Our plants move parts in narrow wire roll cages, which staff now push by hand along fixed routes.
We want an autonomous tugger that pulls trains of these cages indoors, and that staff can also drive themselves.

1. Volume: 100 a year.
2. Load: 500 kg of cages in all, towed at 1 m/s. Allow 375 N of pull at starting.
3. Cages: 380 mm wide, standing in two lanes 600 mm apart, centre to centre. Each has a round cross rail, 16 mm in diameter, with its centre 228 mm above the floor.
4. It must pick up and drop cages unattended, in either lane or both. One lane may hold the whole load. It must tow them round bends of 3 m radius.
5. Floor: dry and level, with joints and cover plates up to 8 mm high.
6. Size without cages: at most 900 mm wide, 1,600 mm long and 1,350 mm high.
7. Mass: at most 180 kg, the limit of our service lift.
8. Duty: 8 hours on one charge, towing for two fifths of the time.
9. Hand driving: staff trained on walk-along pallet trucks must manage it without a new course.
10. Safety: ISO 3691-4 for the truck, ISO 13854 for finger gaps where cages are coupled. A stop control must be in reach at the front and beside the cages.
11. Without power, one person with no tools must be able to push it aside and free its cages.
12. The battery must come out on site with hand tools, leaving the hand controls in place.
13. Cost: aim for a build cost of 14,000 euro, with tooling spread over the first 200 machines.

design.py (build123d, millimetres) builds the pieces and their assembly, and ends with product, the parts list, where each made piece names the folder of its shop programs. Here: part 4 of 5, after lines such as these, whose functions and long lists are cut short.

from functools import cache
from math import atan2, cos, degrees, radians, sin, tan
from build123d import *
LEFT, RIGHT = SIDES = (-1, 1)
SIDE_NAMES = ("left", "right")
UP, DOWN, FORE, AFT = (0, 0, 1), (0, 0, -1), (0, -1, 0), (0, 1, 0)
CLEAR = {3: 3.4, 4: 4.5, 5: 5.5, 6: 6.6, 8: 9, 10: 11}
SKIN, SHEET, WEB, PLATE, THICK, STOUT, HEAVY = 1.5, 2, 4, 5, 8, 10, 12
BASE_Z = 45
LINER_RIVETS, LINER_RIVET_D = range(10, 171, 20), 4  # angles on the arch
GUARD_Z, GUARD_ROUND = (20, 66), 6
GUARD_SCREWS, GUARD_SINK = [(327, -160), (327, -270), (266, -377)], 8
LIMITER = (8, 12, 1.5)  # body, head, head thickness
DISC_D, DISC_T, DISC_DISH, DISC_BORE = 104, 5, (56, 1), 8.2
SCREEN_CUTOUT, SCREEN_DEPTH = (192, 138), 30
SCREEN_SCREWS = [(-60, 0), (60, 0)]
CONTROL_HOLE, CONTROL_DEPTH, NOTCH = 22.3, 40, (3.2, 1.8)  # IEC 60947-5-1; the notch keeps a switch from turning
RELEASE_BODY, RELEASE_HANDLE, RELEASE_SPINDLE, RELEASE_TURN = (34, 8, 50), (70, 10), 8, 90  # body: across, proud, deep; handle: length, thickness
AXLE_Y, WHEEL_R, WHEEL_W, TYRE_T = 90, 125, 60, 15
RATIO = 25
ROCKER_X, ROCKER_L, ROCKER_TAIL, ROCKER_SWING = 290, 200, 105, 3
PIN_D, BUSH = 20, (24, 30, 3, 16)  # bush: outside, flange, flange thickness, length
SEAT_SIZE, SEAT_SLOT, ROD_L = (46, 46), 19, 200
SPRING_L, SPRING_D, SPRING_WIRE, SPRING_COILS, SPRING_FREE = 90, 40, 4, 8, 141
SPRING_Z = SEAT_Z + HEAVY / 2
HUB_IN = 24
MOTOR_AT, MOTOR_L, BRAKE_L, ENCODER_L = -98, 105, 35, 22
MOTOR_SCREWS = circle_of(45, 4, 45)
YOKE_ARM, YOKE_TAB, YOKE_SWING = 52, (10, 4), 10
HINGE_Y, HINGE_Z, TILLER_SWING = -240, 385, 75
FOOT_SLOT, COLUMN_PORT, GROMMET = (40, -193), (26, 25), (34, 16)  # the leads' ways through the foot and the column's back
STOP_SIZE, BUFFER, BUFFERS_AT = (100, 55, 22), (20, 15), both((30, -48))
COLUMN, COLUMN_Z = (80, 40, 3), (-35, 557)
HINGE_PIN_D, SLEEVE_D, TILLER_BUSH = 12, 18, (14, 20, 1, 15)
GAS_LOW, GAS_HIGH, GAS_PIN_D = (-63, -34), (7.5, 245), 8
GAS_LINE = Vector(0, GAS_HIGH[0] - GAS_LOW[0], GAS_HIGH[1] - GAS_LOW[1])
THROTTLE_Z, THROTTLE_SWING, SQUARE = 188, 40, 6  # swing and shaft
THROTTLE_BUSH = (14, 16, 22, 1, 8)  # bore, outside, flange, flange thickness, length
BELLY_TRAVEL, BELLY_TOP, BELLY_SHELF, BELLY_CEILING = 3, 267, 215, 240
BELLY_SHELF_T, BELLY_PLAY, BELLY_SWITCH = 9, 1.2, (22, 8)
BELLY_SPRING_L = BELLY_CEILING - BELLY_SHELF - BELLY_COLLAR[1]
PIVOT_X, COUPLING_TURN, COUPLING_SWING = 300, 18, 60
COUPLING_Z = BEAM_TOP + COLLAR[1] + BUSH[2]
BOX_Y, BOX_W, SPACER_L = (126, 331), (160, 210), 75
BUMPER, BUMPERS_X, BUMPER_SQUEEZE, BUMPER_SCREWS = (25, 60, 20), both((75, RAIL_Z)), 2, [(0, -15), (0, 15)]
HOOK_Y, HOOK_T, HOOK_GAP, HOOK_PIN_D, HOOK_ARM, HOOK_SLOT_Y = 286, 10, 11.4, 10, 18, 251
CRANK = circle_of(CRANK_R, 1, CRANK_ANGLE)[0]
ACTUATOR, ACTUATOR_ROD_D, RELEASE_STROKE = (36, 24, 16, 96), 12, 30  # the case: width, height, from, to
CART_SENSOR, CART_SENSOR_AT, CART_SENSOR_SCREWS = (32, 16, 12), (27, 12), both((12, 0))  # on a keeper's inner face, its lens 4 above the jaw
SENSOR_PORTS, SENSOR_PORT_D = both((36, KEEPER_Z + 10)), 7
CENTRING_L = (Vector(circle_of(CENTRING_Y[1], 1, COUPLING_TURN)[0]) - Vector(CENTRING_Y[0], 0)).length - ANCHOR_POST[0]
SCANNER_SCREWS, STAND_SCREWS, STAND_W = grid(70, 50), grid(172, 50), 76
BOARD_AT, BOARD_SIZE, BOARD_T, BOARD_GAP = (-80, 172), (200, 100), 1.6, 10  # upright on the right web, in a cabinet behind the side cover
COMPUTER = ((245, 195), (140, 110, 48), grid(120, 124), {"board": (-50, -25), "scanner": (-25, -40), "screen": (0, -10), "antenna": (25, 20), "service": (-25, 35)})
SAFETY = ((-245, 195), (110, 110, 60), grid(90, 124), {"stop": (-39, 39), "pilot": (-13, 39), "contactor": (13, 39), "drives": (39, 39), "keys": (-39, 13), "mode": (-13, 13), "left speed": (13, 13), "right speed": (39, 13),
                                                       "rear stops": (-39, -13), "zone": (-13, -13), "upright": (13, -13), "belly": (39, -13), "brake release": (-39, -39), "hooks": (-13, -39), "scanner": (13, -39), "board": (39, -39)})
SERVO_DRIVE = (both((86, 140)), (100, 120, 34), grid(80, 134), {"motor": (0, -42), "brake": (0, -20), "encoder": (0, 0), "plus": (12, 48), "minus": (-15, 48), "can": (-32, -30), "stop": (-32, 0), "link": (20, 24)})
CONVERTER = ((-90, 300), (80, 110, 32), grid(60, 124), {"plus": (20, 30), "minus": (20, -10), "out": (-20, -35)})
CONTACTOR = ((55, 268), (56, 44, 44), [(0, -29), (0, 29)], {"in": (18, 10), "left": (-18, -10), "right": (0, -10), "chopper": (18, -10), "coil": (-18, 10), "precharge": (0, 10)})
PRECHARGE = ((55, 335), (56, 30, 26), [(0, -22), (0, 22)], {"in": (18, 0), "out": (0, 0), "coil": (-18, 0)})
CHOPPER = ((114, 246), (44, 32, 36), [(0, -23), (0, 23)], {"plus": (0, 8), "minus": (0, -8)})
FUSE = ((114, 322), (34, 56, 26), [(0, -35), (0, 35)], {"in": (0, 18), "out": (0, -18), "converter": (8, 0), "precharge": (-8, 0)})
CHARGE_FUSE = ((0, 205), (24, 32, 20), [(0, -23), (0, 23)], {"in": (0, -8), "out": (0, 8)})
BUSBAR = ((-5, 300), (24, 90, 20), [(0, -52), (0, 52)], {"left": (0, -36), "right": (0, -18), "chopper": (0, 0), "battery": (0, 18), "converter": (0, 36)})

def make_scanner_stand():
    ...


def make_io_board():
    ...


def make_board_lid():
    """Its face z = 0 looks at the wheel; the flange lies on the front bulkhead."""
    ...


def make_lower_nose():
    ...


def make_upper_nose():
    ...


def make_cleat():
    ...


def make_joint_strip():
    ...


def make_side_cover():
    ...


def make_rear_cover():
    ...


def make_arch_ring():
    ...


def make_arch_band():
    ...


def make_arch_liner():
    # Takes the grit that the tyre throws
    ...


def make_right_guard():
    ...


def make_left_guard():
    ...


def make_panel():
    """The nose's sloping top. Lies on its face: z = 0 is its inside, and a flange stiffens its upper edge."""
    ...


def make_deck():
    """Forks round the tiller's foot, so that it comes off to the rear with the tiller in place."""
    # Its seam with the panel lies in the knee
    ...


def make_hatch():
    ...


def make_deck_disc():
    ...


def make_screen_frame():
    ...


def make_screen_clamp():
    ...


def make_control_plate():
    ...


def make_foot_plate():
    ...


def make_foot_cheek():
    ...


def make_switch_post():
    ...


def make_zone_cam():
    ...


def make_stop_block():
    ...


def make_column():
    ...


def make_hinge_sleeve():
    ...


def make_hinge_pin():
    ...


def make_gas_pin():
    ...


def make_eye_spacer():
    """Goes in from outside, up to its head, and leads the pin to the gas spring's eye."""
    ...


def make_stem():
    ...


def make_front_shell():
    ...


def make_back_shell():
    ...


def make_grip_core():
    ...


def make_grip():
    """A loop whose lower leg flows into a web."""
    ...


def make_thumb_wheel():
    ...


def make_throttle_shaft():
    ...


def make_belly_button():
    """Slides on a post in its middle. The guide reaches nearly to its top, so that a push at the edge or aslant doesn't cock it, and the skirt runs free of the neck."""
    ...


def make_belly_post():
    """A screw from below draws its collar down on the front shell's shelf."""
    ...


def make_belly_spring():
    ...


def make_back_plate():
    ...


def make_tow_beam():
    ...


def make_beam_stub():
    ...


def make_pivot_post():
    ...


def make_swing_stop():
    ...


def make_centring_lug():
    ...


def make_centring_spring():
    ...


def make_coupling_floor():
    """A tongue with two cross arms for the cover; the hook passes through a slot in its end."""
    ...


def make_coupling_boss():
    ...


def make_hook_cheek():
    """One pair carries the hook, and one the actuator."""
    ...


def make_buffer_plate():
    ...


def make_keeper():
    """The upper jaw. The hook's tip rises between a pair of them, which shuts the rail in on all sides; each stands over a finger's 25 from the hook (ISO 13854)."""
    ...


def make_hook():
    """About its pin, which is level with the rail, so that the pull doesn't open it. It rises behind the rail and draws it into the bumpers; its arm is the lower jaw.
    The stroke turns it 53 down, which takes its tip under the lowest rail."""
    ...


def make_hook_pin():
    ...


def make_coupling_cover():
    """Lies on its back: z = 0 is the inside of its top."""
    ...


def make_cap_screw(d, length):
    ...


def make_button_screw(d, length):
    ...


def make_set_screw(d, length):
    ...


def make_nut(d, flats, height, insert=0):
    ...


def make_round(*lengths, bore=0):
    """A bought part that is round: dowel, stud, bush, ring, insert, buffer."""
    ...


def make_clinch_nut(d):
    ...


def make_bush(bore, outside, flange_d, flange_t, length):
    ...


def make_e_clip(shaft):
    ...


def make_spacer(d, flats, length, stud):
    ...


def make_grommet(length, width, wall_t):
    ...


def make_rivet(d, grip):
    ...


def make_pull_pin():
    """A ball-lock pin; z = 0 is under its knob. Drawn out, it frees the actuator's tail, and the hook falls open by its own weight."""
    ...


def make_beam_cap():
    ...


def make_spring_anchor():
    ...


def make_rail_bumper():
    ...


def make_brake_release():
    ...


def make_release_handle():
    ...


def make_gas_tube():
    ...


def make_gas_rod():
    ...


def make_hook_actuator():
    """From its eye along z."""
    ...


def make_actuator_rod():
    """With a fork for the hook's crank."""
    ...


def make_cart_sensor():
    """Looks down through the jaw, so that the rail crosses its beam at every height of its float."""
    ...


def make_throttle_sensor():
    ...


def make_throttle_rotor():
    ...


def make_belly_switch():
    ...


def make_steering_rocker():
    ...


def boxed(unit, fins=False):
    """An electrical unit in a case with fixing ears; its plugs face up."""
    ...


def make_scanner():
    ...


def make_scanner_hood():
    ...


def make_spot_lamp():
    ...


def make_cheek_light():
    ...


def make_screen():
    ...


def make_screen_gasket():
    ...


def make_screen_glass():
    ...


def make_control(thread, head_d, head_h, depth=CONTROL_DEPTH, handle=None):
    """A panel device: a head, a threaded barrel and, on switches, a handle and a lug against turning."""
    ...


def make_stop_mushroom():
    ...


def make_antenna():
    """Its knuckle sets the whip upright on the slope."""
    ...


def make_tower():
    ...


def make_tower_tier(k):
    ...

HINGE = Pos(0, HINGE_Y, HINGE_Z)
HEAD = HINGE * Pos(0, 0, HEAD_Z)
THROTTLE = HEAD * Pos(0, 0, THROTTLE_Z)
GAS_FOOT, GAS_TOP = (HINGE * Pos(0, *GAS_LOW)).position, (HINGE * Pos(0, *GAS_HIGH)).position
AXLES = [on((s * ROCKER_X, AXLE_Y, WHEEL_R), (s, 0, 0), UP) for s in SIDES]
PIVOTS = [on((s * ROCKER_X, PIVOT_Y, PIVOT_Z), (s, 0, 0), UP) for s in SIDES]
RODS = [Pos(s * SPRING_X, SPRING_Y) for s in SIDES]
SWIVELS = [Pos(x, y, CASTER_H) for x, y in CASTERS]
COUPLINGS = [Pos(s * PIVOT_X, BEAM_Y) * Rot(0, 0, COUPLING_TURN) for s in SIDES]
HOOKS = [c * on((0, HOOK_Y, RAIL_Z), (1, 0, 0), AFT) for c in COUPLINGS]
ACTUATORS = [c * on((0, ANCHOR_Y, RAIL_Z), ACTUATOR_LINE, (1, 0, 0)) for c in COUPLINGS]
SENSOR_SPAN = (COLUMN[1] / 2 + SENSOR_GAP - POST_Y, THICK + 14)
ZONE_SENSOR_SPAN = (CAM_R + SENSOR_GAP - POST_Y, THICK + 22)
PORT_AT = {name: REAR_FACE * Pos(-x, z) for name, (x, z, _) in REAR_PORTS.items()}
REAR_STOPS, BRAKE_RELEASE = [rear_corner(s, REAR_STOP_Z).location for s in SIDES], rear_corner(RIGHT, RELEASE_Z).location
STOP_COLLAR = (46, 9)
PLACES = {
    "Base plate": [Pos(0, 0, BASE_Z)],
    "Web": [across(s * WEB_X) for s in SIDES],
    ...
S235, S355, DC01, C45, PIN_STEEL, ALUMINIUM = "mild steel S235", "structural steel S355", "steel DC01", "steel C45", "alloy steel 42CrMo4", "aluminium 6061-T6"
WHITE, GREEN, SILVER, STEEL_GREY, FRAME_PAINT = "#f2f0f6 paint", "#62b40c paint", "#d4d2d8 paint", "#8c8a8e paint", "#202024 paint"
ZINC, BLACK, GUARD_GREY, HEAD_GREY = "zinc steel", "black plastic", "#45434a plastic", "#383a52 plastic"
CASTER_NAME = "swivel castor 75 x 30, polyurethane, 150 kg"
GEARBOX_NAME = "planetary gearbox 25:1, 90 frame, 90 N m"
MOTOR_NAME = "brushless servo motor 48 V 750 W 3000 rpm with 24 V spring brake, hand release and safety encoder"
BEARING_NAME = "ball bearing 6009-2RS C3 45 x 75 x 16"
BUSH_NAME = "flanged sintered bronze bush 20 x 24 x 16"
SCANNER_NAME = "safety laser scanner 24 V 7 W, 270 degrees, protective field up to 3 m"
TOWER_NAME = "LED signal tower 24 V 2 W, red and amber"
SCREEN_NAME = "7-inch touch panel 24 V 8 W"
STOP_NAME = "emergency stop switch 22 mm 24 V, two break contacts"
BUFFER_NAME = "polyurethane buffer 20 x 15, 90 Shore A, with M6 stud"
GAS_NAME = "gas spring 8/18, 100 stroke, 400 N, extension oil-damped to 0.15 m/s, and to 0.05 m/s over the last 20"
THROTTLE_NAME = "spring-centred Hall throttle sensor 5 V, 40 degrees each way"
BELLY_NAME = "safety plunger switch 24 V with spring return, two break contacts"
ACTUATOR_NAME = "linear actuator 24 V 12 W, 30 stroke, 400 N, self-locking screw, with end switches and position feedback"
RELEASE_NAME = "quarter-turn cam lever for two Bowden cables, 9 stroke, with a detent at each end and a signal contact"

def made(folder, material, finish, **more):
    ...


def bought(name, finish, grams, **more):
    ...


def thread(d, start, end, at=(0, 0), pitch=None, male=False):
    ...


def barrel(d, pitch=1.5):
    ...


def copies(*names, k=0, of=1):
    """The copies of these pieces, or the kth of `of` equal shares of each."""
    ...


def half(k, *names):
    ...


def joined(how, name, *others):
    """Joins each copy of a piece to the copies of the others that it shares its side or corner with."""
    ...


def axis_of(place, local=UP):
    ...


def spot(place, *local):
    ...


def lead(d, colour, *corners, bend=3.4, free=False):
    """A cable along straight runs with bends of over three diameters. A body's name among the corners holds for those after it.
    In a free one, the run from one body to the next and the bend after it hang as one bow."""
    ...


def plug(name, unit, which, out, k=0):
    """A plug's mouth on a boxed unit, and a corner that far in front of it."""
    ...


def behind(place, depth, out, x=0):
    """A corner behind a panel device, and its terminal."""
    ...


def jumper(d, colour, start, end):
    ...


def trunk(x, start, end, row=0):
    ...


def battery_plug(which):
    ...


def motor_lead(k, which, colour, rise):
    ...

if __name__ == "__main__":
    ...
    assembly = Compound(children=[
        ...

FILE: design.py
        *[place * boxed(CHARGE_FUSE) for place in PLACES["Charge fuse"]],  # Charge fuse
        *[place * boxed(BUSBAR) for place in PLACES["Busbar"]],  # Busbar
        *[place * make_cap_screw(4, 8) for place in PLACES["Unit screw"]],  # Unit screw
        *[place * boxed(COMPUTER, fins=True) for place in PLACES["Computer"]],  # Computer
        *[place * boxed(SAFETY) for place in PLACES["Safety controller"]],  # Safety controller
        *[place * make_cap_screw(4, 8) for place in PLACES["Controller screw"]],  # Controller screw
        *[place * make_io_board() for place in PLACES["IO board"]],  # IO board
        *[place * make_spacer(3, 5.5, BOARD_GAP, WEB) for place in PLACES["Board spacer"]],  # Board spacer
        *[place * make_cap_screw(3, 6) for place in PLACES["Board screw"]],  # Board screw
        *[place * make_board_lid() for place in PLACES["Board lid"]],  # Board lid
        *[place * make_button_screw(4, 6) for place in PLACES["Lid screw"]],  # Lid screw
        *[place * make_scanner_stand() for place in PLACES["Scanner stand"]],  # Scanner stand
        *[place * make_scanner() for place in PLACES["Scanner"]],  # Scanner
        *[place * make_scanner_hood() for place in PLACES["Scanner hood"]],  # Scanner hood
        *[place * make_cap_screw(5, 10) for place in PLACES["Scanner screw"]],  # Scanner screw
        *[place * make_cap_screw(5, 8) for place in PLACES["Stand screw"]],  # Stand screw
        *[place * make_spot_lamp() for place in PLACES["Spot lamp"]],  # Spot lamp
        *[place * make_round((22, 0, 2), (16, -PLATE, 0), (19, -PLATE - 2, -PLATE), bore=8) for place in PLACES["Lamp grommet"]],  # Lamp grommet
        *[place * make_cap_screw(5, 8) for place in PLACES["Lamp screw"]],  # Lamp screw
        *[place * make_lower_nose() for place in PLACES["Lower nose"]],  # Lower nose
        *[place * make_upper_nose() for place in PLACES["Upper nose"]],  # Upper nose
        *[place * make_panel() for place in PLACES["Panel"]],  # Panel
        *[place * make_cleat() for place in PLACES["Cleat"]],  # Cleat
        *[place * make_cap_screw(5, 10) for place in PLACES["Cleat screw"]],  # Cleat screw
        *[place * make_joint_strip() for place in PLACES["Joint strip"]],  # Joint strip
        *[place * make_cheek_light() for place in PLACES["Cheek light"]],  # Cheek light
        *[place * make_round((3, 0, 10)) for place in PLACES["Light stud"]],  # Light stud
        *[place * make_nut(3, 5.5, 2.4) for place in PLACES["Light nut"]],  # Light nut
        *[place * make_side_cover() for place in PLACES["Side cover"]],  # Side cover
        *[place * make_button_screw(4, 6) for place in PLACES["Side screw"]],  # Side screw
        *[place * make_arch_ring() for place in PLACES["Arch ring"]],  # Arch ring
        *[place * make_arch_band() for place in PLACES["Arch band"]],  # Arch band
        *[place * make_arch_liner() for place in PLACES["Arch liner"]],  # Arch liner
        *[place * make_rivet(LINER_RIVET_D, 2 * SHEET) for place in PLACES["Liner rivet"]],  # Liner rivet
        *[place * make_clinch_nut(4) for place in PLACES["Arch nut"]],  # Arch nut
        *[place * make_button_screw(4, 6) for place in PLACES["Arch screw"]],  # Arch screw
        *[place * make_rear_cover() for place in PLACES["Rear cover"]],  # Rear cover
        *[place * make_button_screw(5, 10) for place in PLACES["Rear screw"]],  # Rear screw
        *[place * make_control(40, 52, 8, handle=(48, 12, 18)) for place in PLACES["Isolator"]],  # Isolator
        *[place * make_control(40, 52, 14) for place in PLACES["Charge socket"]],  # Charge socket
        *[place * make_control(16, 20, 12, 24) for place in PLACES["Service port"]],  # Service port
        *[place * make_control(22, 29, 8) for place in PLACES["Buzzer"]],  # Buzzer
        *[place * make_round((52, 0, 7), bore=40) for place in PLACES["Large ring nut"]],  # Large ring nut
        *[place * make_nut(16, 19, 3) for place in PLACES["Port nut"]],  # Port nut
        *[place * make_round((12, -8, 0), (17.3, 0, 3.5), (12, 3.5, 5.5), (16.7, 5.5, 22), bore=4.2) for place in PLACES["Cable gland"]],  # Cable gland
        *[place * make_nut(12, 17, 5) for place in PLACES["Gland nut"]],  # Gland nut
        *[place * make_brake_release() for place in PLACES["Brake release"]],  # Brake release
        *[place * make_release_handle() for place in PLACES["Release handle"]],  # Release handle
        *[place * make_left_guard() for place in PLACES["Left guard"]],  # Left guard
        *[place * make_right_guard() for place in PLACES["Right guard"]],  # Right guard
        *[place * make_round((LIMITER[0], GUARD_Z[0] + GUARD_SINK - BASE_Z, 0), (LIMITER[1], 0, LIMITER[2]), bore=CLEAR[5]) for place in PLACES["Guard sleeve"]],  # Guard sleeve
        *[place * make_cap_screw(5, 25) for place in PLACES["Guard screw"]],  # Guard screw
        *[place * make_deck() for place in PLACES["Deck"]],  # Deck
        *[place * make_button_screw(4, 6) for place in PLACES["Deck screw"]],  # Deck screw
        *[place * make_deck_disc() for place in PLACES["Deck disc"]],  # Deck disc
        *[place * make_clinch_nut(5) for place in PLACES["Disc nut"]],  # Disc nut
        *[place * make_round((LIMITER[0], DISC_DISH[1] - DISC_T, 0), (LIMITER[1], 0, LIMITER[2]), bore=CLEAR[5]) for place in PLACES["Disc sleeve"]],  # Disc sleeve
        *[place * make_button_screw(5, 10) for place in PLACES["Disc screw"]],  # Disc screw
        *[place * make_round((LIMITER[0], -DISC_T, 0), (LIMITER[1], 0, LIMITER[2]), bore=CLEAR[5]) for place in PLACES["Rim sleeve"]],  # Rim sleeve
        *[place * make_cap_screw(5, 12) for place in PLACES["Rim screw"]],  # Rim screw
        *[place * make_hatch() for place in PLACES["Hatch"]],  # Hatch
        *[place * make_clinch_nut(3) for place in PLACES["Hatch nut"]],  # Hatch nut
        *[place * make_button_screw(3, 6) for place in PLACES["Hatch screw"]],  # Hatch screw
        *[place * make_tower() for place in PLACES["Tower base"]],  # Tower base
        *[place * make_tower_tier(0) for place in PLACES["Amber tier"]],  # Amber tier
        *[place * make_tower_tier(1) for place in PLACES["Red tier"]],  # Red tier
        *[place * make_tower_tier(2) for place in PLACES["Tower cap"]],  # Tower cap
        *[place * make_clinch_nut(4) for place in PLACES["Tower nut"]],  # Tower nut
        *[place * make_button_screw(4, 12) for place in PLACES["Tower screw"]],  # Tower screw
        *[place * make_screen_frame() for place in PLACES["Screen frame"]],  # Screen frame
        *[place * make_screen() for place in PLACES["Screen"]],  # Screen
        *[place * make_screen_gasket() for place in PLACES["Screen gasket"]],  # Screen gasket
        *[place * make_screen_glass() for place in PLACES["Screen glass"]],  # Screen glass
        *[place * make_screen_clamp() for place in PLACES["Screen clamp"]],  # Screen clamp
        *[place * make_cap_screw(4, 8) for place in PLACES["Screen screw"]],  # Screen screw

        *[place * make_control_plate() for place in PLACES["Control plate"]],  # Control plate
        *[place * make_control(22, *STOP_COLLAR) for place in PLACES["Stop button"]],  # Stop button
        *[place * make_stop_mushroom() for place in PLACES["Stop mushroom"]],  # Stop mushroom
        *[place * make_control(22, 29, 6) for place in PLACES["Reset button"]],  # Reset button
        *[place * make_control(22, 29, 12, handle=(24, 7, 12)) for place in PLACES["Key switch"]],  # Key switch
        *[place * make_control(22, 29, 10) for place in PLACES["Start button"]],  # Start button
        *[place * make_control(22, 26, 3) for place in PLACES["Release button"]],  # Release button
        *[place * make_control(22, 29, 7, handle=(26, 7, 13)) for place in PLACES["Mode switch"]],  # Mode switch
        *[place * make_round((29, 0, 6), bore=22) for place in PLACES["Ring nut"]],  # Ring nut
        *[place * make_antenna() for place in PLACES["Antenna"]],  # Antenna
        *[place * make_nut(10, 16, 5) for place in PLACES["Antenna nut"]],  # Antenna nut
        *[place * make_foot_plate() for place in PLACES["Foot plate"]],  # Foot plate
        *[place * make_foot_cheek() for place in PLACES["Foot cheek"]],  # Foot cheek
        *[place * make_switch_post() for place in PLACES["Switch post"]],  # Switch post
        *[place * make_grommet(*GROMMET, STOUT) for place in PLACES["Foot grommet"]],  # Foot grommet
        *[place * make_cap_screw(6, 20) for place in PLACES["Foot screw"]],  # Foot screw
        *[place * make_round((12, *SENSOR_SPAN)) for place in PLACES["Upright sensor"]],  # Upright sensor
        *[place * make_round((12, *ZONE_SENSOR_SPAN)) for place in PLACES["Zone sensor"]],  # Zone sensor
        *[place * make_nut(12, 18, 6) for place in PLACES["Sensor nut"]],  # Sensor nut
        *[place * make_stop_block() for place in PLACES["Stop block"]],  # Stop block
        *[place * make_round((8, 0, 32)) for place in PLACES["Stop dowel"]],  # Stop dowel
        *[place * make_cap_screw(6, 20) for place in PLACES["Stop screw"]],  # Stop screw
        *[place * make_round((BUFFER[0], 0, BUFFER[1])) for place in PLACES["Tiller buffer"]],  # Tiller buffer
        *[place * make_round((6, -10, 0)) for place in PLACES["Buffer stud"]],  # Buffer stud
        *[place * make_round((GAS_PIN_D, 0, 80)) for place in PLACES["Gas dowel"]],  # Gas dowel
        *[place * make_set_screw(5, 8) for place in PLACES["Dowel set screw"]],  # Dowel set screw
        *[place * make_column() for place in PLACES["Column"]],  # Column
        *[place * make_grommet(*GROMMET, COLUMN[2]) for place in PLACES["Column grommet"]],  # Column grommet
        *[place * make_zone_cam() for place in PLACES["Zone cam"]],  # Zone cam
        *[place * make_cap_screw(4, 10) for place in PLACES["Cam screw"]],  # Cam screw
        *[place * make_hinge_sleeve() for place in PLACES["Hinge sleeve"]],  # Hinge sleeve
        *[place * make_bush(HINGE_PIN_D, *TILLER_BUSH) for place in PLACES["Hinge bush"]],  # Hinge bush
        *[place * make_hinge_pin() for place in PLACES["Hinge pin"]],  # Hinge pin
        *[place * make_e_clip(HINGE_PIN_D) for place in PLACES["Hinge clip"]],  # Hinge clip
        *[place * make_gas_tube() for place in PLACES["Gas spring tube"]],  # Gas spring tube
        *[place * make_gas_rod() for place in PLACES["Gas spring rod"]],  # Gas spring rod
        *[place * make_gas_pin() for place in PLACES["Gas pin"]],  # Gas pin
        *[place * make_e_clip(GAS_PIN_D) for place in PLACES["Gas clip"]],  # Gas clip
        *[place * make_eye_spacer() for place in PLACES["Eye spacer"]],  # Eye spacer
        *[place * make_stem() for place in PLACES["Stem"]],  # Stem
        *[place * make_button_screw(4, 12) for place in PLACES["Stem screw"]],  # Stem screw
        *[place * make_grip_core() for place in PLACES["Grip core"]],  # Grip core
        *[place * make_grip() for place in PLACES["Grip"]],  # Grip
        *[place * make_button_screw(6, 25) for place in PLACES["Grip screw"]],  # Grip screw
        *[place * make_front_shell() for place in PLACES["Front shell"]],  # Front shell
        *[place * make_back_shell() for place in PLACES["Back shell"]],  # Back shell
        *[place * make_round((5, -8, 0), bore=4) for place in PLACES["Shell insert"]],  # Shell insert
        *[place * make_cap_screw(4, 25) for place in PLACES["Shell screw"]],  # Shell screw
        *[place * make_throttle_sensor() for place in PLACES["Throttle sensor"]],  # Throttle sensor
        *[place * make_throttle_rotor() for place in PLACES["Throttle rotor"]],  # Throttle rotor
        *[place * make_cap_screw(3, 10) for place in PLACES["Throttle screw"]],  # Throttle screw
        *[place * make_throttle_shaft() for place in PLACES["Throttle shaft"]],  # Throttle shaft
        *[place * make_bush(*THROTTLE_BUSH) for place in PLACES["Throttle bush"]],  # Throttle bush
        *[place * make_thumb_wheel() for place in PLACES["Thumb wheel"]],  # Thumb wheel
        *[place * make_round((5, -8, 0), bore=4) for place in PLACES["Thumb insert"]],  # Thumb insert
        *[place * make_set_screw(4, 16) for place in PLACES["Thumb set screw"]],  # Thumb set screw
        *[place * make_belly_button() for place in PLACES["Belly button"]],  # Belly button
        *[place * make_belly_post() for place in PLACES["Belly post"]],  # Belly post
        *[place * make_button_screw(5, 12) for place in PLACES["Post screw"]],  # Post screw
        *[place * make_belly_spring() for place in PLACES["Belly spring"]],  # Belly spring
        *[place * make_belly_switch() for place in PLACES["Belly switch"]],  # Belly switch
        *[place * make_round((16, 0, 2.5), bore=12) for place in PLACES["Belly nut"]],  # Belly nut
        *[place * make_round((5, 10, BELLY_CEILING - BELLY_SHELF)) for place in PLACES["Belly plunger"]],  # Belly plunger
        *[place * make_control(16, 26, 2, 20) for place in PLACES["Horn button"]],  # Horn button
        *[place * make_round((21, 0, 4), bore=16) for place in PLACES["Horn nut"]],  # Horn nut
        *[place * make_steering_rocker() for place in PLACES["Steering rocker"]],  # Steering rocker
        *[place * make_back_plate() for place in PLACES["Back plate"]],  # Back plate
        *[place * make_cap_screw(10, 20) for place in PLACES["Tow bolt"]],  # Tow bolt
        *[place * make_beam_stub() for place in PLACES["Beam stub"]],  # Beam stub
        *[place * make_tow_beam() for place in PLACES["Tow beam"]],  # Tow beam
        *[place * make_beam_cap() for place in PLACES["Beam cap"]],  # Beam cap
        *[place * make_pivot_post() for place in PLACES["Pivot post"]],  # Pivot post
        *[place * make_swing_stop() for place in PLACES["Swing stop"]],  # Swing stop
        *[place * make_centring_lug() for place in PLACES["Centring lug"]],  # Centring lug
        *[place * make_spring_anchor() for place in PLACES["Spring anchor"]],  # Spring anchor
        *[place * make_centring_spring() for place in PLACES["Centring spring"]],  # Centring spring
        *[place * make_coupling_floor() for place in PLACES["Coupling floor"]],  # Coupling floor
        *[place * make_coupling_boss() for place in PLACES["Coupling boss"]],  # Coupling boss
        *[place * make_bush(PIN_D, *BUSH) for place in PLACES["Coupling bush"]],  # Coupling bush
        *[place * make_hook_cheek() for place in PLACES["Hook cheek"]],  # Hook cheek
        *[place * make_buffer_plate() for place in PLACES["Buffer plate"]],  # Buffer plate
        *[place * make_keeper() for place in PLACES["Keeper"]],  # Keeper
        *[place * make_rail_bumper() for place in PLACES["Rail bumper"]],  # Rail bumper
        *[place * make_cap_screw(6, 12) for place in PLACES["Bumper screw"]],  # Bumper screw
        *[place * make_cart_sensor() for place in PLACES["Cart sensor"]],  # Cart sensor
        *[place * make_button_screw(3, 10) for place in PLACES["Cart sensor screw"]],  # Cart sensor screw
        *[place * make_round((SENSOR_PORT_D + 3, 0, 1.5), (SENSOR_PORT_D, -PLATE, 0), (SENSOR_PORT_D + 1.5, -PLATE - 1.5, -PLATE), bore=3) for place in PLACES["Sensor grommet"]],  # Sensor grommet
        *[place * make_hook() for place in PLACES["Hook"]],  # Hook
        *[place * make_hook_pin() for place in PLACES["Hook pin"]],  # Hook pin
        *[place * make_e_clip(HOOK_PIN_D) for place in PLACES["Hook clip"]],  # Hook clip
        *[place * make_pull_pin() for place in PLACES["Pull pin"]],  # Pull pin
        *[place * make_hook_actuator() for place in PLACES["Hook actuator"]],  # Hook actuator
        *[place * make_actuator_rod() for place in PLACES["Actuator rod"]],  # Actuator rod
        *[place * make_spacer(5, 8, SPACER_L, 8) for place in PLACES["Cover spacer"]],  # Cover spacer
        *[place * make_coupling_cover() for place in PLACES["Coupling cover"]],  # Coupling cover
        *[place * make_button_screw(5, 10) for place in PLACES["Cover screw"]],  # Cover screw
    ])

    sides = list(enumerate(SIDE_NAMES))
    corners = list(enumerate(f"{end} {side}" for end in ("front", "rear") for side in SIDE_NAMES))
    product = {
        "name": "Autonomous tugger with tiller",
        "yearly": 100,
        "pieces": {
            "Base plate": made("base_plate", S235, FRAME_PAINT),
            "Web": made("web", S235, FRAME_PAINT),
            "Front bulkhead": made("front_bulkhead", S235, FRAME_PAINT),
            "Rear bulkhead": made("rear_bulkhead", S235, FRAME_PAINT),
            "Sill": made("sill", S235, FRAME_PAINT),
            "Tow plate": made("tow_plate", S235, FRAME_PAINT),
            "Slot baffle": made("slot_baffle", S235, FRAME_PAINT),
            "Tiller shelf": made("tiller_shelf", S235, FRAME_PAINT),
            "Caster shelf": made("caster_shelf", S235, FRAME_PAINT),
            "Rail": made("rail", S235, FRAME_PAINT),
            "Clamp lug": made("clamp_lug", S235, FRAME_PAINT),
            "Ballast": made("ballast", S235, FRAME_PAINT),
            "Battery tray": made("battery_tray", S235, FRAME_PAINT),
            "Board wall": made("board_wall", S235, FRAME_PAINT),
            "Trunk grommet": bought("oval cable grommet 90 x 26", "black rubber", 6, material="rubber EPDM"),
            "Caster plate": bought(CASTER_NAME, ZINC, 190),
            "Caster fork": bought(CASTER_NAME, ZINC, 250),
            "Caster wheel": bought(CASTER_NAME, "dark grey plastic", 200),
            "Caster screw": {"bought": "ISO4762 M6x10"},
            "Pivot block": made("pivot_block", ALUMINIUM, "aluminium"),
            "Block dowel": {"bought": "ISO2338 8x24"},
            "Block screw": {"bought": "ISO4762 M8x25"},
            "Pivot bush": bought(BUSH_NAME, "bronze", 26, material="sintered bronze"),
            "Rocker": made("rocker", S235, FRAME_PAINT),
            "Spring seat": made("spring_seat", S235, FRAME_PAINT),
            "Pivot pin": made("pivot_pin", S355, FRAME_PAINT),
            "Retainer": made("retainer", S235, ZINC),
            "Retainer screw": {"bought": "ISO4762 M8x16"},
            "Spring rod": {"bought": f"ISO4017 M10x{ROD_L}"},
            "Droop buffer": bought("rubber buffer ring 36 x 9.6 x 10", "black rubber", 11, material="rubber NR"),
            "Rocker spring": made("rocker_spring", "spring steel", "blackened steel"),
            "Spring cap": made("spring_cap", ALUMINIUM, "aluminium"),
            "Preload nut": {"bought": "ISO7040 M10"},
            "Gearbox": bought(GEARBOX_NAME, "aluminium", 2300, threads=[thread(5, MOTOR_AT, MOTOR_AT + 14, spot) for spot in MOTOR_SCREWS]),
            "Gearbox input": bought(GEARBOX_NAME, "steel", 140),
            "Gearbox output": bought(GEARBOX_NAME, "steel", 1160),
            "Gearbox screw": {"bought": "ISO4762 M8x30"},
            "Motor": bought(MOTOR_NAME, "black paint", 1750),
            "Motor rotor": bought(MOTOR_NAME, "steel", 900),
            "Motor brake": bought(MOTOR_NAME, "dark grey paint", 650),
            "Brake yoke": bought(MOTOR_NAME, ZINC, 55),
            "Motor encoder": bought(MOTOR_NAME, "red plastic", 100),
            "Motor screw": {"bought": "ISO4762 M5x20"},
            "Spindle": made("spindle", C45, "blackened steel"),
            "Bearing inner ring": bought(BEARING_NAME, "steel", 90),
            "Bearing outer ring": bought(BEARING_NAME, "steel", 155),
            "Spindle circlip": bought("circlip DIN 471 45 x 1.75", "blackened steel", 8, material="spring steel", flexible=True),
            "Wheel hub": made("wheel_hub", ALUMINIUM, "black paint"),
            "Tyre": made("tyre", "rubber NR", "black rubber"),
            "Drive cap": made("drive_cap", C45, ZINC),
            "Drive cap screw": {"bought": "ISO7380 M6x16"},
            "Hub cap": made("hub_cap", ALUMINIUM, "aluminium"),
            "Battery": bought("LiFePO4 battery pack 51.2 V 32 Ah with 80 A fuse, protection (BMS), thermistors, CAN and a switched charge port", "#27407a plastic", 16000),
            "Battery pad": made("battery_pad", "foam", "black rubber"),
            "Battery clamp": made("battery_clamp", S235, ZINC),
            "Clamp screw": {"bought": "ISO4762 M6x16"},
            "Electrical plate": made("electrical_plate", "galvanised steel DX51D", ZINC),
            "Plate nut": {"bought": "CLINCH M4"},
            "Plate screw": {"bought": "ISO4762 M5x8"},
            "Cable entry": bought("slit multi-hole cable grommet 70 x 54 with strain relief, for eight leads", "black rubber", 55, material="rubber EPDM"),
            "Servo drive": bought("servo drive 48 V, 25 A, 60 A peak, with CANopen and its switchable 120 ohm terminator, safe stop 1, safe torque off, emergency reverse input and brake output", "black paint", 550),
            "Converter": bought("DC/DC converter 48 V to 24 V 240 W", "aluminium", 450),
            "Contactor": bought("DC contactor 100 A 80 V, coil 24 V, with mirror contact", "dark grey plastic", 350),
            "Precharge unit": bought("precharge unit 60 V: relay with 24 V coil and 47 ohm resistor", BLACK, 70),
            "Brake chopper": bought("brake chopper 60 V with its resistor, 1 kJ a stop", "aluminium", 120),
            "Main fuse": bought("fuse holder with main fuse 60 A 70 V and a 10 A fuse on its two taps", "red plastic", 70),
            "Charge fuse": bought("fuse holder with fuse 20 A 70 V", "red plastic", 25),
            "Busbar": bought("terminal busbar 150 A, five ways", "black plastic", 110),
            "Unit screw": {"bought": "ISO4762 M4x8"},
            "Computer": bought("fanless navigation computer 24 V 25 W with inertial sensor, Wi-Fi, three Ethernet ports, and CAN with a switchable 120 ohm terminator", "dark grey paint", 900),
            "Safety controller": bought("safety controller 24 V 5 W, two channels, 24 inputs, with speed monitor for two encoders and two force-guided 6 A relays", "yellow plastic", 380),
            "Controller screw": {"bought": "ISO4762 M4x8"},
            "IO board": made("io_board", "FR4", "green plastic"),
            "Board spacer": bought("hexagon spacer M3 x 10, female, with a 4 stud", "brass", 2, material="brass C360", threads=[thread(3, 0, -WEB, male=True), thread(3, BOARD_GAP, BOARD_GAP - 7.2)]),
            "Board screw": {"bought": "ISO4762 M3x6"},
            "Board lid": made("board_lid", "galvanised steel DX51D", ZINC),
            "Lid screw": {"bought": "ISO7380 M4x6"},
            "Scanner stand": made("scanner_stand", DC01, ZINC),
            "Scanner": bought(SCANNER_NAME, "#e0a010 paint", 950, threads=[thread(5, 0, 11, spot) for spot in SCANNER_SCREWS]),
            "Scanner hood": bought(SCANNER_NAME, BLACK, 150),
            "Scanner screw": {"bought": "ISO4762 M5x10"},
            "Stand screw": {"bought": "ISO4762 M5x8"},
            "Spot lamp": bought("blue LED spot lamp 24 V 3 W", BLACK, 80),
            "Lamp grommet": bought("cable grommet 16 x 8", "black rubber", 2, material="rubber EPDM"),
            "Lamp screw": {"bought": "ISO4762 M5x8"},
            "Lower nose": made("lower_nose", DC01, GREEN),
            "Upper nose": made("upper_nose", DC01, GREEN),
            "Panel": made("panel", DC01, WHITE),
            "Cleat": made("cleat", S235, GREEN),
            "Cleat screw": {"bought": "ISO4762 M5x10"},
            "Joint strip": made("joint_strip", S235, GREEN),
            "Cheek light": bought("white LED panel lamp 24 V 2 W", "white plastic", 60),
            "Light stud": {"bought": "STUD M3x10"},
            "Light nut": {"bought": "ISO4032 M3"},
            "Side cover": made("side_cover", DC01, WHITE),
            "Side screw": {"bought": "ISO7380 M4x6"},
            "Arch ring": made("arch_ring", DC01, GREEN),
            "Arch band": made("arch_band", DC01, GREEN),
            "Arch liner": made("arch_liner", "PP", BLACK),
            "Liner rivet": {"bought": "RIVET 4x4", "finish": "aluminium"},
            "Arch nut": {"bought": "CLINCH M4"},
            "Arch screw": {"bought": "ISO7380 M4x6"},
            "Rear cover": made("rear_cover", DC01, WHITE),
            "Rear screw": {"bought": "ISO7380 M5x10"},
            "Isolator": bought("battery isolator switch 100 A 60 V", "red plastic", 150, threads=[barrel(40)]),
            "Charge socket": bought("charge socket 60 V 20 A with pilot contact and cap", BLACK, 90, threads=[barrel(40)]),
            "Service port": bought("M12 Ethernet panel socket, four pins", "steel", 25, threads=[barrel(16)]),
            "Buzzer": bought("panel buzzer 24 V 0.5 W", BLACK, 25, threads=[barrel(22)]),
            "Large ring nut": bought("ring nut M40 x 1.5", BLACK, 8, threads=[thread(40, 0, 7, pitch=1.5)]),
            "Port nut": bought("panel nut M16 x 1.5", "steel", 2.5, threads=[thread(16, 0, 3, pitch=1.5)]),
            "Cable gland": {"bought": "GLAND M12"},
            "Gland nut": bought("gland lock nut M12 x 1.5", BLACK, 1, threads=[thread(12, 0, 5, pitch=1.5)]),
            "Brake release": bought(RELEASE_NAME, ZINC, 110, threads=[barrel(22)]),
            "Release handle": bought(RELEASE_NAME, BLACK, 35),
            "Left guard": made("left_guard", "HDPE", GUARD_GREY),
            "Right guard": made("right_guard", "HDPE", GUARD_GREY),
            "Guard sleeve": bought("headed compression limiter for M5, 17 long", ZINC, 4.6),
            "Guard screw": {"bought": "ISO4762 M5x25"},
            "Deck": made("deck", DC01, WHITE),
            "Deck screw": {"bought": "ISO7380 M4x6"},
            "Deck disc": made("deck_disc", "acetal (POM)", "#38363a plastic"),
            "Disc nut": {"bought": "CLINCH M5"},
            "Disc sleeve": bought("headed compression limiter for M5, 4 long", ZINC, 1.9),
            "Disc screw": {"bought": "ISO7380 M5x10", "finish": ZINC},
            "Rim sleeve": bought("headed compression limiter for M5, 5 long", ZINC, 2.1),
            "Rim screw": {"bought": "ISO4762 M5x12"},
            "Hatch": made("hatch", DC01, WHITE),
            "Hatch nut": {"bought": "CLINCH M3"},
            "Hatch screw": {"bought": "ISO7380 M3x6"},
            "Tower base": bought(TOWER_NAME, BLACK, 110),
            "Amber tier": bought(TOWER_NAME, "#f26a10 plastic", 25),
            "Red tier": bought(TOWER_NAME, "#d0142c plastic", 25),
            "Tower cap": bought(TOWER_NAME, BLACK, 4),
            "Tower nut": {"bought": "CLINCH M4"},
            "Tower screw": {"bought": "ISO7380 M4x12", "finish": ZINC},
            "Screen frame": made("screen_frame", DC01, WHITE),
            "Screen": bought(SCREEN_NAME, "#77758a plastic", 520, threads=[thread(4, -SCREEN_DEPTH, 10 - SCREEN_DEPTH, spot) for spot in SCREEN_SCREWS]),
            "Screen gasket": bought(SCREEN_NAME, "black rubber", 1.2, material="foam"),
            "Screen glass": bought(SCREEN_NAME, "#b4c4e0 plastic", 50),
            "Screen clamp": made("screen_clamp", DC01, ZINC),
            "Screen screw": {"bought": "ISO4762 M4x8"},
            "Control plate": made("control_plate", DC01, WHITE),
            "Stop button": bought(STOP_NAME, "#f0c010 plastic", 40, threads=[barrel(22)]),
            "Stop mushroom": bought(STOP_NAME, "#e0203c plastic", 12),
            "Reset button": bought("push button 22 mm 24 V, white", "white plastic", 22, threads=[barrel(22)]),
            "Key switch": bought("key switch 22 mm 24 V, two contacts", BLACK, 40, threads=[barrel(22)]),
            "Start button": bought("push button 22 mm 24 V, green", "#4f9070 plastic", 22, threads=[barrel(22)]),
            "Release button": bought("flush push button 22 mm 24 V, grey", "#605868 plastic", 20, threads=[barrel(22)]),
            "Mode switch": bought("selector switch 22 mm 24 V, a make and a break contact", BLACK, 28, threads=[barrel(22)]),
            "Ring nut": bought("ring nut M22 x 1.5", BLACK, 2, threads=[thread(22, 0, 6, pitch=1.5)]),
            "Antenna": bought("Wi-Fi whip antenna 2.4 GHz with knuckle and bulkhead socket", BLACK, 45, threads=[barrel(10, 0.75)]),
            "Antenna nut": {"bought": "ISO4035 M10x0.75"},
            "Foot plate": made("foot_plate", S235, SILVER),
            "Foot cheek": made("foot_cheek", S235, SILVER),
            "Switch post": made("switch_post", S235, SILVER),
            "Foot grommet": bought("oval cable grommet 34 x 16", "black rubber", 3, material="rubber EPDM"),
            "Foot screw": {"bought": "ISO4762 M6x20", "finish": ZINC},
            "Upright sensor": bought("inductive safety sensor M12 24 V, two outputs, 4 mm on all metals", "steel", 25, threads=[thread(12, *SENSOR_SPAN, pitch=1, male=True)]),
            "Zone sensor": bought("short inductive safety sensor M12 24 V, two outputs, 3 mm on steel", "steel", 20, threads=[thread(12, *ZONE_SENSOR_SPAN, pitch=1, male=True)]),
            "Sensor nut": {"bought": "ISO4035 M12x1"},
            "Stop block": made("stop_block", ALUMINIUM, "aluminium"),
            "Stop dowel": {"bought": "ISO2338 8x32"},
            "Stop screw": {"bought": "ISO4762 M6x20"},
            "Tiller buffer": bought(BUFFER_NAME, "black rubber", 6, material="TPU"),
            "Buffer stud": bought(BUFFER_NAME, ZINC, 3, threads=[thread(6, 0, -10, male=True)]),
            "Gas dowel": {"bought": "ISO2338 8x80"},
            "Dowel set screw": {"bought": "ISO4026 M5x8"},
            "Column": made("column", "aluminium 6063-T6", "#d4d2d8 paint"),
            "Column grommet": bought("oval cable grommet 34 x 16 for a 3 mm wall", "black rubber", 2, material="rubber EPDM"),
            "Zone cam": made("zone_cam", S235, ZINC),
            "Cam screw": {"bought": "ISO4762 M4x10"},
            "Hinge sleeve": made("hinge_sleeve", "stainless steel 303", "stainless steel"),
            "Hinge bush": bought("flanged polymer plain bush 12 x 14 x 15", "dark grey plastic", 1, material="acetal (POM)"),
            "Hinge pin": made("hinge_pin", PIN_STEEL, ZINC),
            "Hinge clip": {"bought": "DIN6799 9"},
            "Gas spring tube": bought(GAS_NAME, "black paint", 130),
            "Gas spring rod": bought(GAS_NAME, "chrome", 70),
            "Gas pin": made("gas_pin", PIN_STEEL, ZINC),
            "Gas clip": {"bought": "DIN6799 6"},
            "Eye spacer": made("eye_spacer", ALUMINIUM, "aluminium"),
            "Stem": made("stem", ALUMINIUM, "aluminium"),
            "Stem screw": {"bought": "ISO7380 M4x12", "finish": "blackened steel"},
            "Grip core": made("grip_core", ALUMINIUM, "aluminium"),
            "Grip": made("grip", "rubber EPDM", "black rubber"),
            "Grip screw": {"bought": "ISO7380 M6x25"},
            "Front shell": made("front_shell", "PA12", HEAD_GREY),
            "Back shell": made("back_shell", "PA12", HEAD_GREY),
            "Shell insert": {"bought": "INSERT M4x8"},
            "Shell screw": {"bought": "ISO4762 M4x25"},
            "Throttle sensor": bought(THROTTLE_NAME, BLACK, 35),
            "Throttle rotor": bought(THROTTLE_NAME, "white plastic", 4),
            "Throttle screw": {"bought": "ISO4762 M3x10"},
            "Throttle shaft": made("throttle_shaft", "stainless steel 304", "stainless steel"),
            "Throttle bush": bought("flanged polymer plain bush 14 x 16 x 8", "dark grey plastic", 0.8, material="acetal (POM)"),
            "Thumb wheel": made("thumb_wheel", "PA12", "#f0a810 plastic"),
            "Thumb insert": {"bought": "INSERT M4x8"},
            "Thumb set screw": {"bought": "ISO4026 M4x16"},
            "Belly button": made("belly_button", "PA12", "#e03c64 plastic"),
            "Belly post": made("belly_post", "stainless steel 303", "stainless steel"),
            "Post screw": {"bought": "ISO7380 M5x12"},
            "Belly spring": made("belly_spring", "stainless steel 304", "stainless steel"),
            "Belly switch": bought(BELLY_NAME, BLACK, 10, threads=[thread(12, 0, -BELLY_SHELF_T, pitch=1, male=True)]),
            "Belly nut": bought("ring nut M12 x 1", "brass", 1.8, threads=[thread(12, 0, 2.5, pitch=1)]),
            "Belly plunger": bought(BELLY_NAME, "steel", 2),
            "Horn button": bought("flush push button 16 mm 24 V", BLACK, 12, threads=[barrel(16)]),
            "Horn nut": bought("ring nut M16 x 1.5", BLACK, 0.8, threads=[thread(16, 0, 4, pitch=1.5)]),
            "Steering rocker": bought("snap-in proportional Hall rocker 5 V, spring-centred, for a 48.3 x 14.3 hole", BLACK, 14, material="PA6"),
            "Back plate": made("back_plate", S235, WHITE),
            "Tow bolt": {"bought": "ISO4762 M10x20"},
            "Beam stub": made("beam_stub", S235, WHITE),
            "Tow beam": made("tow_beam", S235, WHITE),
            "Beam cap": bought("ribbed tube plug 50 x 50", "white plastic", 14, material="LDPE"),
            "Pivot post": made("pivot_post", S355, WHITE),
            "Swing stop": made("swing_stop", S355, WHITE),
            "Centring lug": made("centring_lug", S235, WHITE),
            "Spring anchor": bought("grooved anchor post M8 for tension springs, 22 long", ZINC, 18, threads=[thread(8, 0, -THICK, male=True)]),
            "Centring spring": made("centring_spring", "spring steel", "blackened steel"),
            "Coupling floor": made("coupling_floor", S355, STEEL_GREY),
            "Coupling boss": made("coupling_boss", S355, STEEL_GREY),
            "Coupling bush": bought(BUSH_NAME, "bronze", 26, material="sintered bronze"),
            "Hook cheek": made("hook_cheek", S235, STEEL_GREY),
            "Buffer plate": made("buffer_plate", S235, STEEL_GREY),
            "Keeper": made("keeper", S355, STEEL_GREY),
            "Rail bumper": bought("rubber D buffer 60 x 25 x 20, 55 Shore A, with two M6 inserts", "black rubber", 40, material="rubber NR", threads=[thread(6, 0, 8, spot) for spot in BUMPER_SCREWS]),
            "Bumper screw": {"bought": "ISO4762 M6x12"},
            "Cart sensor": bought("photoelectric sensor 24 V with background suppression, range 3 to 70", "#27407a plastic", 15, threads=[thread(3, 0, -7, spot) for spot in CART_SENSOR_SCREWS]),
            "Cart sensor screw": {"bought": "ISO7380 M3x10"},
            "Sensor grommet": bought("cable grommet 7 x 3", "black rubber", 0.4, material="rubber EPDM"),
            "Hook": made("hook", "wear steel 450 HB", ZINC),
            "Hook pin": made("hook_pin", PIN_STEEL, ZINC),
            "Hook clip": {"bought": "DIN6799 8"},
            "Pull pin": bought("ball-lock pin 10 x 95 with push button and spring-loaded balls", "stainless steel", 90),
            "Hook actuator": bought(ACTUATOR_NAME, BLACK, 220),
            "Actuator rod": bought(ACTUATOR_NAME, "steel", 70),
            "Cover spacer": bought("hexagon spacer M5 x 75, male and female", ZINC, 31, threads=[thread(5, 0, -8, male=True), thread(5, SPACER_L, SPACER_L - 12)]),
            "Coupling cover": made("coupling_cover", DC01, "#c4162e paint"),
            "Cover screw": {"bought": "ISO7380 M5x10"},
        },
        "bodies": {
            "frame": ["Base plate-1"],
            **{f"{side} rocker": half(k, "Rocker", "Spring seat", "Pivot pin", "Gearbox", "Gearbox screw", "Motor", "Motor brake", "Motor encoder", "Motor screw", "Spindle", "Bearing inner ring", "Spindle circlip") + [f"Retainer-{k + 1}", f"Retainer screw-{k + 1}"] for k, side in sides},
            **{f"{side} wheel": half(k, "Wheel hub", "Tyre", "Bearing outer ring", "Drive cap", "Drive cap screw", "Hub cap", "Gearbox output") for k, side in sides},
            **{f"{side} rotor": half(k, "Motor rotor", "Gearbox input") for k, side in sides},
            **{f"{side} yoke": half(k, "Brake yoke") for k, side in sides},
            "release handle": ["Release handle-1"],
            **{f"{corner} fork": [f"Caster fork-{k + 1}"] for k, corner in corners},
            **{f"{corner} caster": [f"Caster wheel-{k + 1}"] for k, corner in corners},
            "tiller": copies("Column", "Column grommet", "Zone cam", "Cam screw", "Hinge sleeve", "Hinge bush", "Gas pin", "Gas clip", "Eye spacer", "Stem", "Stem screw", "Grip core", "Grip", "Grip screw", "Front shell", "Back shell", "Shell insert", "Shell screw",
                             "Throttle sensor", "Throttle screw", "Throttle bush", "Belly post", "Post screw", "Belly spring", "Belly switch", "Belly nut", "Horn button", "Horn nut", "Steering rocker"),
            "gas tube": ["Gas spring tube-1"],
            "gas rod": ["Gas spring rod-1"],
            "throttle": copies("Throttle rotor", "Throttle shaft", "Thumb wheel", "Thumb insert", "Thumb set screw"),
            "belly button": ["Belly button-1"],
            "belly plunger": ["Belly plunger-1"],
            **{f"{side} coupling": half(k, "Coupling floor", "Coupling boss", "Coupling bush", "Hook cheek", "Buffer plate", "Keeper", "Rail bumper", "Bumper screw", "Cart sensor", "Cart sensor screw", "Sensor grommet", "Pull pin", "Cover spacer", "Coupling cover", "Cover screw")
               + half(k, "Hook pin")[:1] + half(k, "Hook clip")[:1] + [f"Spring anchor-{k + 3}"] for k, side in sides},
            **{f"{side} hook": half(k, "Hook") for k, side in sides},
            **{f"{side} actuator": half(k, "Hook actuator") for k, side in sides},
            **{f"{side} rod": half(k, "Actuator rod") + half(k, "Hook pin")[1:] + half(k, "Hook clip")[1:] for k, side in sides},
        },
        "joins": [
            # MIG fillets on the frame, rockers, foot and hitch; TIG stitches on the covers.
            *joined("weld", "Base plate", "Web", "Front bulkhead", "Rear bulkhead", "Tow plate", "Slot baffle", "Battery tray"),
            *joined("weld", "Sill", "Base plate", "Front bulkhead", "Rear bulkhead"),
            *joined("weld", "Web", "Front bulkhead", "Rear bulkhead", "Tow plate", "Slot baffle", "Tiller shelf", "Clamp lug", "Ballast"),
            *[[web, rail, "weld"] for web in copies("Web") for rail in copies("Rail")],
            *[["Board wall-1", other, "weld"] for other in ("Base plate-1", "Web-2", "Sill-2")],
            *[[f"Caster shelf-{k + 1}", other, "weld"] for k, _ in corners for other in (f"Web-{k % 2 + 1}", ("Front bulkhead-1", "Rear bulkhead-1")[k // 2])],
            *joined("weld", "Rocker", "Spring seat", "Pivot pin"),
            *joined("weld", "Lower nose", "Upper nose", "Cleat", "Joint strip"),
            *joined("weld", "Upper nose", "Joint strip", "Panel"),
            *joined("weld", "Arch ring", "Arch band"),
            *joined("weld", "Foot plate", "Foot cheek", "Switch post"),
            *joined("weld", "Beam stub", "Back plate", "Tow beam"),
            *joined("weld", "Tow beam", "Pivot post", "Swing stop", "Centring lug"),
            *joined("weld", "Coupling floor", "Coupling boss", "Hook cheek", "Buffer plate"),
            *joined("weld", "Buffer plate", "Keeper"),
            *[[f"Trunk grommet-{k + 1}", ("Front bulkhead-1", "Rear bulkhead-1", "Board wall-1")[k // 2], "snap"] for k in range(5)],
            *joined("snap", "Cable entry", "Electrical plate"),
            *joined("snap", "Sensor grommet", "Buffer plate"),
            *[[f"Pull pin-{k + 1}", half(k, "Hook cheek")[2], "snap"] for k, _ in sides],
            *joined("snap", "Lamp grommet", "Base plate"),
            *joined("snap", "Foot grommet", "Foot plate"),
            *joined("snap", "Column grommet", "Column"),
            *joined("snap", "Steering rocker", "Back shell"),
            *joined("press", "Stop dowel", "Foot plate"),
            *joined("press", "Block dowel", "Sill"),
            *joined("press", "Pivot block", "Pivot bush"),
            *joined("press", "Rocker", "Pivot pin"),
            *joined("press", "Wheel hub", "Bearing outer ring"),
            *joined("snap", "Spindle circlip", "Spindle"),
            *joined("overmould", "Tyre", "Wheel hub"),
            *joined("overmould", "Grip", "Grip core"),
            *joined("press", "Hub cap", "Drive cap"),
            *joined("press", "Droop buffer", "Spring rod"),
            *joined("glue", "Screen glass", "Screen"),
            *joined("glue", "Battery pad", "Battery clamp"),
            *joined("press", "Plate nut", "Electrical plate"),
            *joined("press", "Light stud", "Upper nose"),
            *joined("press", "Arch nut", "Side cover"),
            *joined("press", "Deck", "Disc nut", "Hatch nut", "Tower nut"),
            *joined("press", "Hinge sleeve", "Column", "Hinge bush"),
            *joined("press", "Beam cap", "Tow beam"),
            *joined("press", "Coupling bush", "Coupling boss"),
            *joined("press", "Front shell", "Shell insert"),
            *joined("press", "Thumb insert", "Thumb wheel"),
        ],
        "joints": [
            *[{"name": f"{side} rocker", "type": "hinge", "on": "frame", "moves": f"{side} rocker", "at": spot(PIVOTS[k]), "axis": [1, 0, 0], "range": [-ROCKER_SWING, ROCKER_SWING]} for k, side in sides],
            *[{"name": f"{side} {part}", "type": "hinge", "on": f"{side} rocker", "moves": f"{side} {part}", "at": spot(AXLES[k], 0, 0, z), "axis": [1, 0, 0]} for part, z in (("wheel", HUB_IN + WHEEL_W / 2), ("rotor", MOTOR_AT)) for k, side in sides],
            {"name": "brake release", "type": "hinge", "on": "frame", "moves": "release handle", "at": spot(BRAKE_RELEASE), "axis": axis_of(BRAKE_RELEASE, DOWN), "range": [0, RELEASE_TURN], "holds_by": copies("Brake release", "Release handle")},
            *[{"name": f"{side} yoke", "type": "hinge", "on": f"{side} rocker", "moves": f"{side} yoke", "at": spot(PLACES["Brake yoke"][k]), "axis": axis_of(AXLES[k], FORE), "range": [0, YOKE_SWING]} for k, side in sides],
            *[{"name": f"{corner} swivel", "type": "hinge", "on": "frame", "moves": f"{corner} fork", "at": spot(SWIVELS[k], 0, 0, -12), "axis": UP} for k, corner in corners],
            *[{"name": f"{corner} caster", "type": "hinge", "on": f"{corner} fork", "moves": f"{corner} caster", "at": spot(PLACES["Caster wheel"][k]), "axis": [1, 0, 0]} for k, corner in corners],
            {"name": "tiller", "type": "hinge", "on": "frame", "moves": "tiller", "at": spot(HINGE), "axis": [1, 0, 0], "range": [0, TILLER_SWING], "holds_by": "hand"},
            {"name": "gas eye", "type": "hinge", "on": "tiller", "moves": "gas tube", "at": GAS_TOP, "axis": [1, 0, 0]},
            {"name": "gas stroke", "type": "slide", "on": "gas tube", "moves": "gas rod", "at": GAS_FOOT, "axis": GAS_LINE.normalized(), "range": [-3, 97]},
            {"name": "throttle", "type": "hinge", "on": "tiller", "moves": "throttle", "at": spot(THROTTLE), "axis": [1, 0, 0], "range": [-THROTTLE_SWING, THROTTLE_SWING], "holds_by": "hand"},
            *[{"name": name, "type": "slide", "on": "tiller", "moves": name, "at": spot(HEAD, *at), "axis": DOWN, "range": [-spare, BELLY_TRAVEL + spare]}
              for name, at, spare in (("belly button", (0, 0, BELLY_CEILING), 0), ("belly plunger", (*BELLY_SWITCH, BELLY_SHELF + 14), 1))],

            # A cage turns its coupling; without one, the spring sets it straight
            *[{"name": f"{side} swing", "type": "hinge", "on": "frame", "moves": f"{side} coupling", "at": spot(COUPLINGS[k], 0, 0, COUPLING_Z), "axis": UP, "range": [-COUPLING_SWING - COUPLING_TURN, COUPLING_SWING - COUPLING_TURN], "holds_by": "load"} for k, side in sides],
            *[{"name": f"{side} {part}", "type": "hinge", "on": f"{side} coupling", "moves": f"{side} {part}", "at": spot(places[k]), "axis": axis_of(HOOKS[k])} for part, places in (("hook", HOOKS), ("actuator", ACTUATORS)) for k, side in sides],
            *[{"name": f"{side} release", "type": "slide", "on": f"{side} actuator", "moves": f"{side} rod", "at": spot(ACTUATORS[k], 0, 0, ACTUATOR[3] - RELEASE_STROKE), "axis": axis_of(ACTUATORS[k]), "range": [0, RELEASE_STROKE]} for k, side in sides],
        ],
        "stops": [
            *[{"joint": f"{side} rocker", "at": way * ROCKER_SWING, "between": half(k, "Spring seat", other)} for k, side in sides for way, other in ((-1, "Droop buffer"), (1, "Spring cap"))],
            {"joint": "tiller", "at": 0, "between": ["Column-1", "Stop block-1"]},
            {"joint": "tiller", "at": TILLER_SWING, "between": ["Column-1", "Tiller buffer-1"]},
            *[{"joint": "throttle", "at": way * THROTTLE_SWING, "between": ["Thumb wheel-1", shell]} for way, shell in zip(SIDES, copies("Front shell", "Back shell"))],
            {"joint": "belly button", "at": 0, "between": ["Belly button-1", "Back shell-1"]},
            {"joint": "belly button", "at": BELLY_TRAVEL, "between": ["Belly button-1", "Front shell-1"]},
            *[{"joint": f"{side} swing", "at": way * COUPLING_SWING - COUPLING_TURN, "between": [f"Coupling floor-{k + 1}", f"Swing stop-{2 * k + 1 + (way != SIDES[k])}"]} for k, side in sides for way in SIDES],
            *[{"joint": f"{side} release", "at": 0, "between": half(k, "Hook", "Buffer plate")} for k, side in sides],
        ],
        "loops": [{"between": ["gas rod", "frame"], "at": GAS_FOOT, "axis": [1, 0, 0]},
                  *[{"between": [f"{side} rod", f"{side} hook"], "at": spot(HOOKS[k], *CRANK, 0), "axis": axis_of(HOOKS[k])} for k, side in sides]],
        "couples": [{"follows": f"{side} rotor", "drive": f"{side} wheel", "ratio": RATIO, "between": half(k, "Gearbox input", "Gearbox output"), "unit": True} for k, side in sides]
                   + [{"follows": f"{side} yoke", "drive": "brake release", "ratio": YOKE_SWING / RELEASE_TURN, "cable": True} for k, side in sides],
        "followers": [{"joint": "belly plunger", "between": ["Belly plunger-1", "Belly button-1"], "toward": -1}],
        "springs": [
            *[{"copy": f"Rocker spring-{k + 1}", "from": ["frame", spot(RODS[k], 0, 0, SPRING_Z + SPRING_L)], "to": [f"{side} rocker", spot(RODS[k], 0, 0, SPRING_Z)]} for k, side in sides],
            {"copy": "Belly spring-1", "from": ["tiller", spot(PLACES["Belly spring"][0])], "to": ["belly button", spot(PLACES["Belly spring"][0], 0, 0, BELLY_SPRING_L)]},
            *[{"copy": f"Centring spring-{k + 1}", "from": ["frame", spot(PLACES["Centring spring"][k])], "to": [f"{side} coupling", spot(PLACES["Centring spring"][k], 0, 0, CENTRING_L)]} for k, side in sides],
        ],
        "rolls": {"along": FORE, "wheels": [[f"{side} wheel", f"Tyre-{k + 1}"] for k, side in sides] + [[f"{corner} caster", f"Caster wheel-{k + 1}"] for k, corner in corners]},
        "drives": [
            # 2.4 N m x 25 x 0.94; the peak is what the gearbox bears. Towing, the drives hold their current to a pull of 500 N together, under what lifts the nose.
            *[{"joint": f"{side} wheel", "by": half(k, "Motor", "Motor rotor"), "rated": 56, "peak": 150, "speed": 720, "brake": True} for k, side in sides],
            *[{"joint": f"{side} release", "by": half(k, "Hook actuator", "Actuator rod"), "rated": 400, "peak": 400, "speed": 10, "brake": True} for k, side in sides],
        ],
        "carries": [{"on": [hook], "newtons": 375, "way": axis_of(COUPLINGS[0], AFT)} for hook in copies("Hook")],  # 500 kg of cages, starting; either coupling may have them all
        # Rails
        #   51.2 V, 60 A: battery with its own fuse - isolator - main fuse - contactor - both servo drives (20 A each) and the brake chopper, on 10 mm2 cores; the return runs by the busbar.
        #     The precharge unit, on the main fuse's tap, fills the drives' capacitors before the contactor closes. The chopper takes the braking energy that a full or cut-off pack can't.
        #   Charging, 16 A: socket - 20 A fuse - the pack's charge port, which its BMS keeps dead until a charger answers. The socket's pilot contact goes to the safety controller and bars driving.
        #   24 V, 7 A: converter, on the main fuse's tap - I/O board, with a resettable fuse for each socket - computer, safety controller with scanner, screen, drive logic and brakes, lamps, buzzer, cart sensors.
        #   24 V for the hooks, 2 A: I/O board - the safety controller's two relays in series - back to the board's two H-bridges, which have no other supply.
        #     The relays close only while all three stop buttons are out and both encoders report standstill, so no hook moves after a stop or in travel.
        #   5 V, 0.5 A: regulator on the I/O board - its controller, CAN transceiver, throttle, steering rocker and the actuators' position feedback.
        # Each motor, its brake and its encoder have a cable to their servo drive, which takes its speed by CAN. The link cable passes CAN, 24 V, the safe stop and the emergency reverse from the left drive to the right.
        #   The CAN bus runs at 500 kbit/s from the computer across the I/O board to the right drive, and only these two ends have their terminators on; pack and safety controller hang on short stubs.
        # Stop buttons, scanner, belly switch, upright and zone sensors, key, mode switch and both encoders are wired straight to the safety controller, on two channels, and so are reset and the contactor's mirror contact.
        #   It allows automatic driving with the tiller upright, and driving by hand with the tiller in its zone. It sets the scanner's field by speed.
        #   In automatic driving a trip brakes both drives on a ramp of 0.7 m/s2; torque is then taken off and the brakes close. Only a stop button, the key and a fault drop the contactor as well.
        #   By hand the speed is held to 0.8 m/s, with cages to 0.5 m/s, and every trip brakes at the tyres' grip: with 50 ms to react, that is 130 mm alone and 175 mm with 500 kg on one coupling.
        #     In the driving zone the belly button leads the nose by 270 or more, and the scanner keeps a field of 200 before the nose for the feet.
        #     The belly switch also sets the drives' emergency reverse input: they back off at 0.15 m/s until the button is free and 100 more, for 2 s at most, and only then do the brakes close.
        #   Backing onto a cage is held to 0.15 m/s and a push of 140 N, with buzzer and tower on; a stop button stands on each rear corner, 450 from its hook.
        #   The release lever lifts both brakes by Bowden cables, so that a dead robot can be pushed; its contact bars driving.
        #   Towing is held to 1 m/s; with cages on one coupling only, to a start of 0.2 m/s2 and a stop of 0.4 m/s2. Above 0.6 m/s the scanner's field reaches 1.6 m. With two trains, bends have a radius of 2.5 m or more, a swing of 36.
        #   Both cart sensors of each coupling reach it by plain tracks across the I/O board; the towing limits hold unless all four report an empty jaw.
        # The I/O board reads start, release, horn, throttle, steering, and each coupling's cart sensor and hook position; it switches tower, lights, spot lamp and buzzer, and drives the actuators by two H-bridges.
        # The pack reports its charge by CAN. Towing takes 285 W for two fifths of the time and the controls 70 W, so nine tenths of 1.64 kWh last 8 hours.
        "cables": [
            # Power
            lead(7, "red", *battery_plug("plus"), (130, 22, 318), (182, 22, 318), *trunk(182, 110, 262, -4), *behind(PORT_AT["Isolator"], CONTROL_DEPTH, 40, -9)),
            lead(7, "red", *behind(PORT_AT["Isolator"], CONTROL_DEPTH, 28, 9)[::-1], (160, 337, 296), *plug("Main fuse", FUSE, "in", 48)[::-1]),
            jumper(7, "red", plug("Main fuse", FUSE, "out", 50), plug("Contactor", CONTACTOR, "in", 32)),
            *[jumper(6, "red", plug("Contactor", CONTACTOR, side, 34), plug("Servo drive", SERVO_DRIVE, "plus", 44, k)) for k, side in sides],
            lead(7, "black", *battery_plug("minus"), (24, 40, 321), (24, 250, 321), *plug("Busbar", BUSBAR, "battery", 79)[::-1]),
            *[jumper(6, "black", plug("Busbar", BUSBAR, side, 42), plug("Servo drive", SERVO_DRIVE, "minus", 28, k)) for k, side in sides],
            jumper(3, "red", plug("Main fuse", FUSE, "converter", 36), plug("Converter", CONVERTER, "plus", 30)),
            jumper(3, "black", plug("Busbar", BUSBAR, "converter", 26), plug("Converter", CONVERTER, "minus", 14)),
            jumper(3, "red", plug("Main fuse", FUSE, "precharge", 14), plug("Precharge unit", PRECHARGE, "in", 14)),
            jumper(3, "red", plug("Precharge unit", PRECHARGE, "out", 30), plug("Contactor", CONTACTOR, "precharge", 12)),
            jumper(3, "yellow", plug("Precharge unit", PRECHARGE, "coil", 30), plug("Contactor", CONTACTOR, "coil", 12)),
            jumper(4, "red", plug("Contactor", CONTACTOR, "chopper", 15), plug("Brake chopper", CHOPPER, "plus", 23)),
            jumper(4, "black", plug("Busbar", BUSBAR, "chopper", 68), plug("Brake chopper", CHOPPER, "minus", 52)),
            lead(7, "orange", *battery_plug("charge"), (-55, 30, 322), (-45, 160, 322), *plug("Charge fuse", CHARGE_FUSE, "in", 48)[::-1]),
            lead(7, "orange", *plug("Charge fuse", CHARGE_FUSE, "out", 30), (-110, 240, 272), *behind(PORT_AT["Charge socket"], CONTROL_DEPTH, 40, -9)),
            *[motor_lead(k, *cable) for k, _ in sides for cable in (("motor", "orange", 52), ("brake", "grey", 34), ("encoder", "green", 22))],
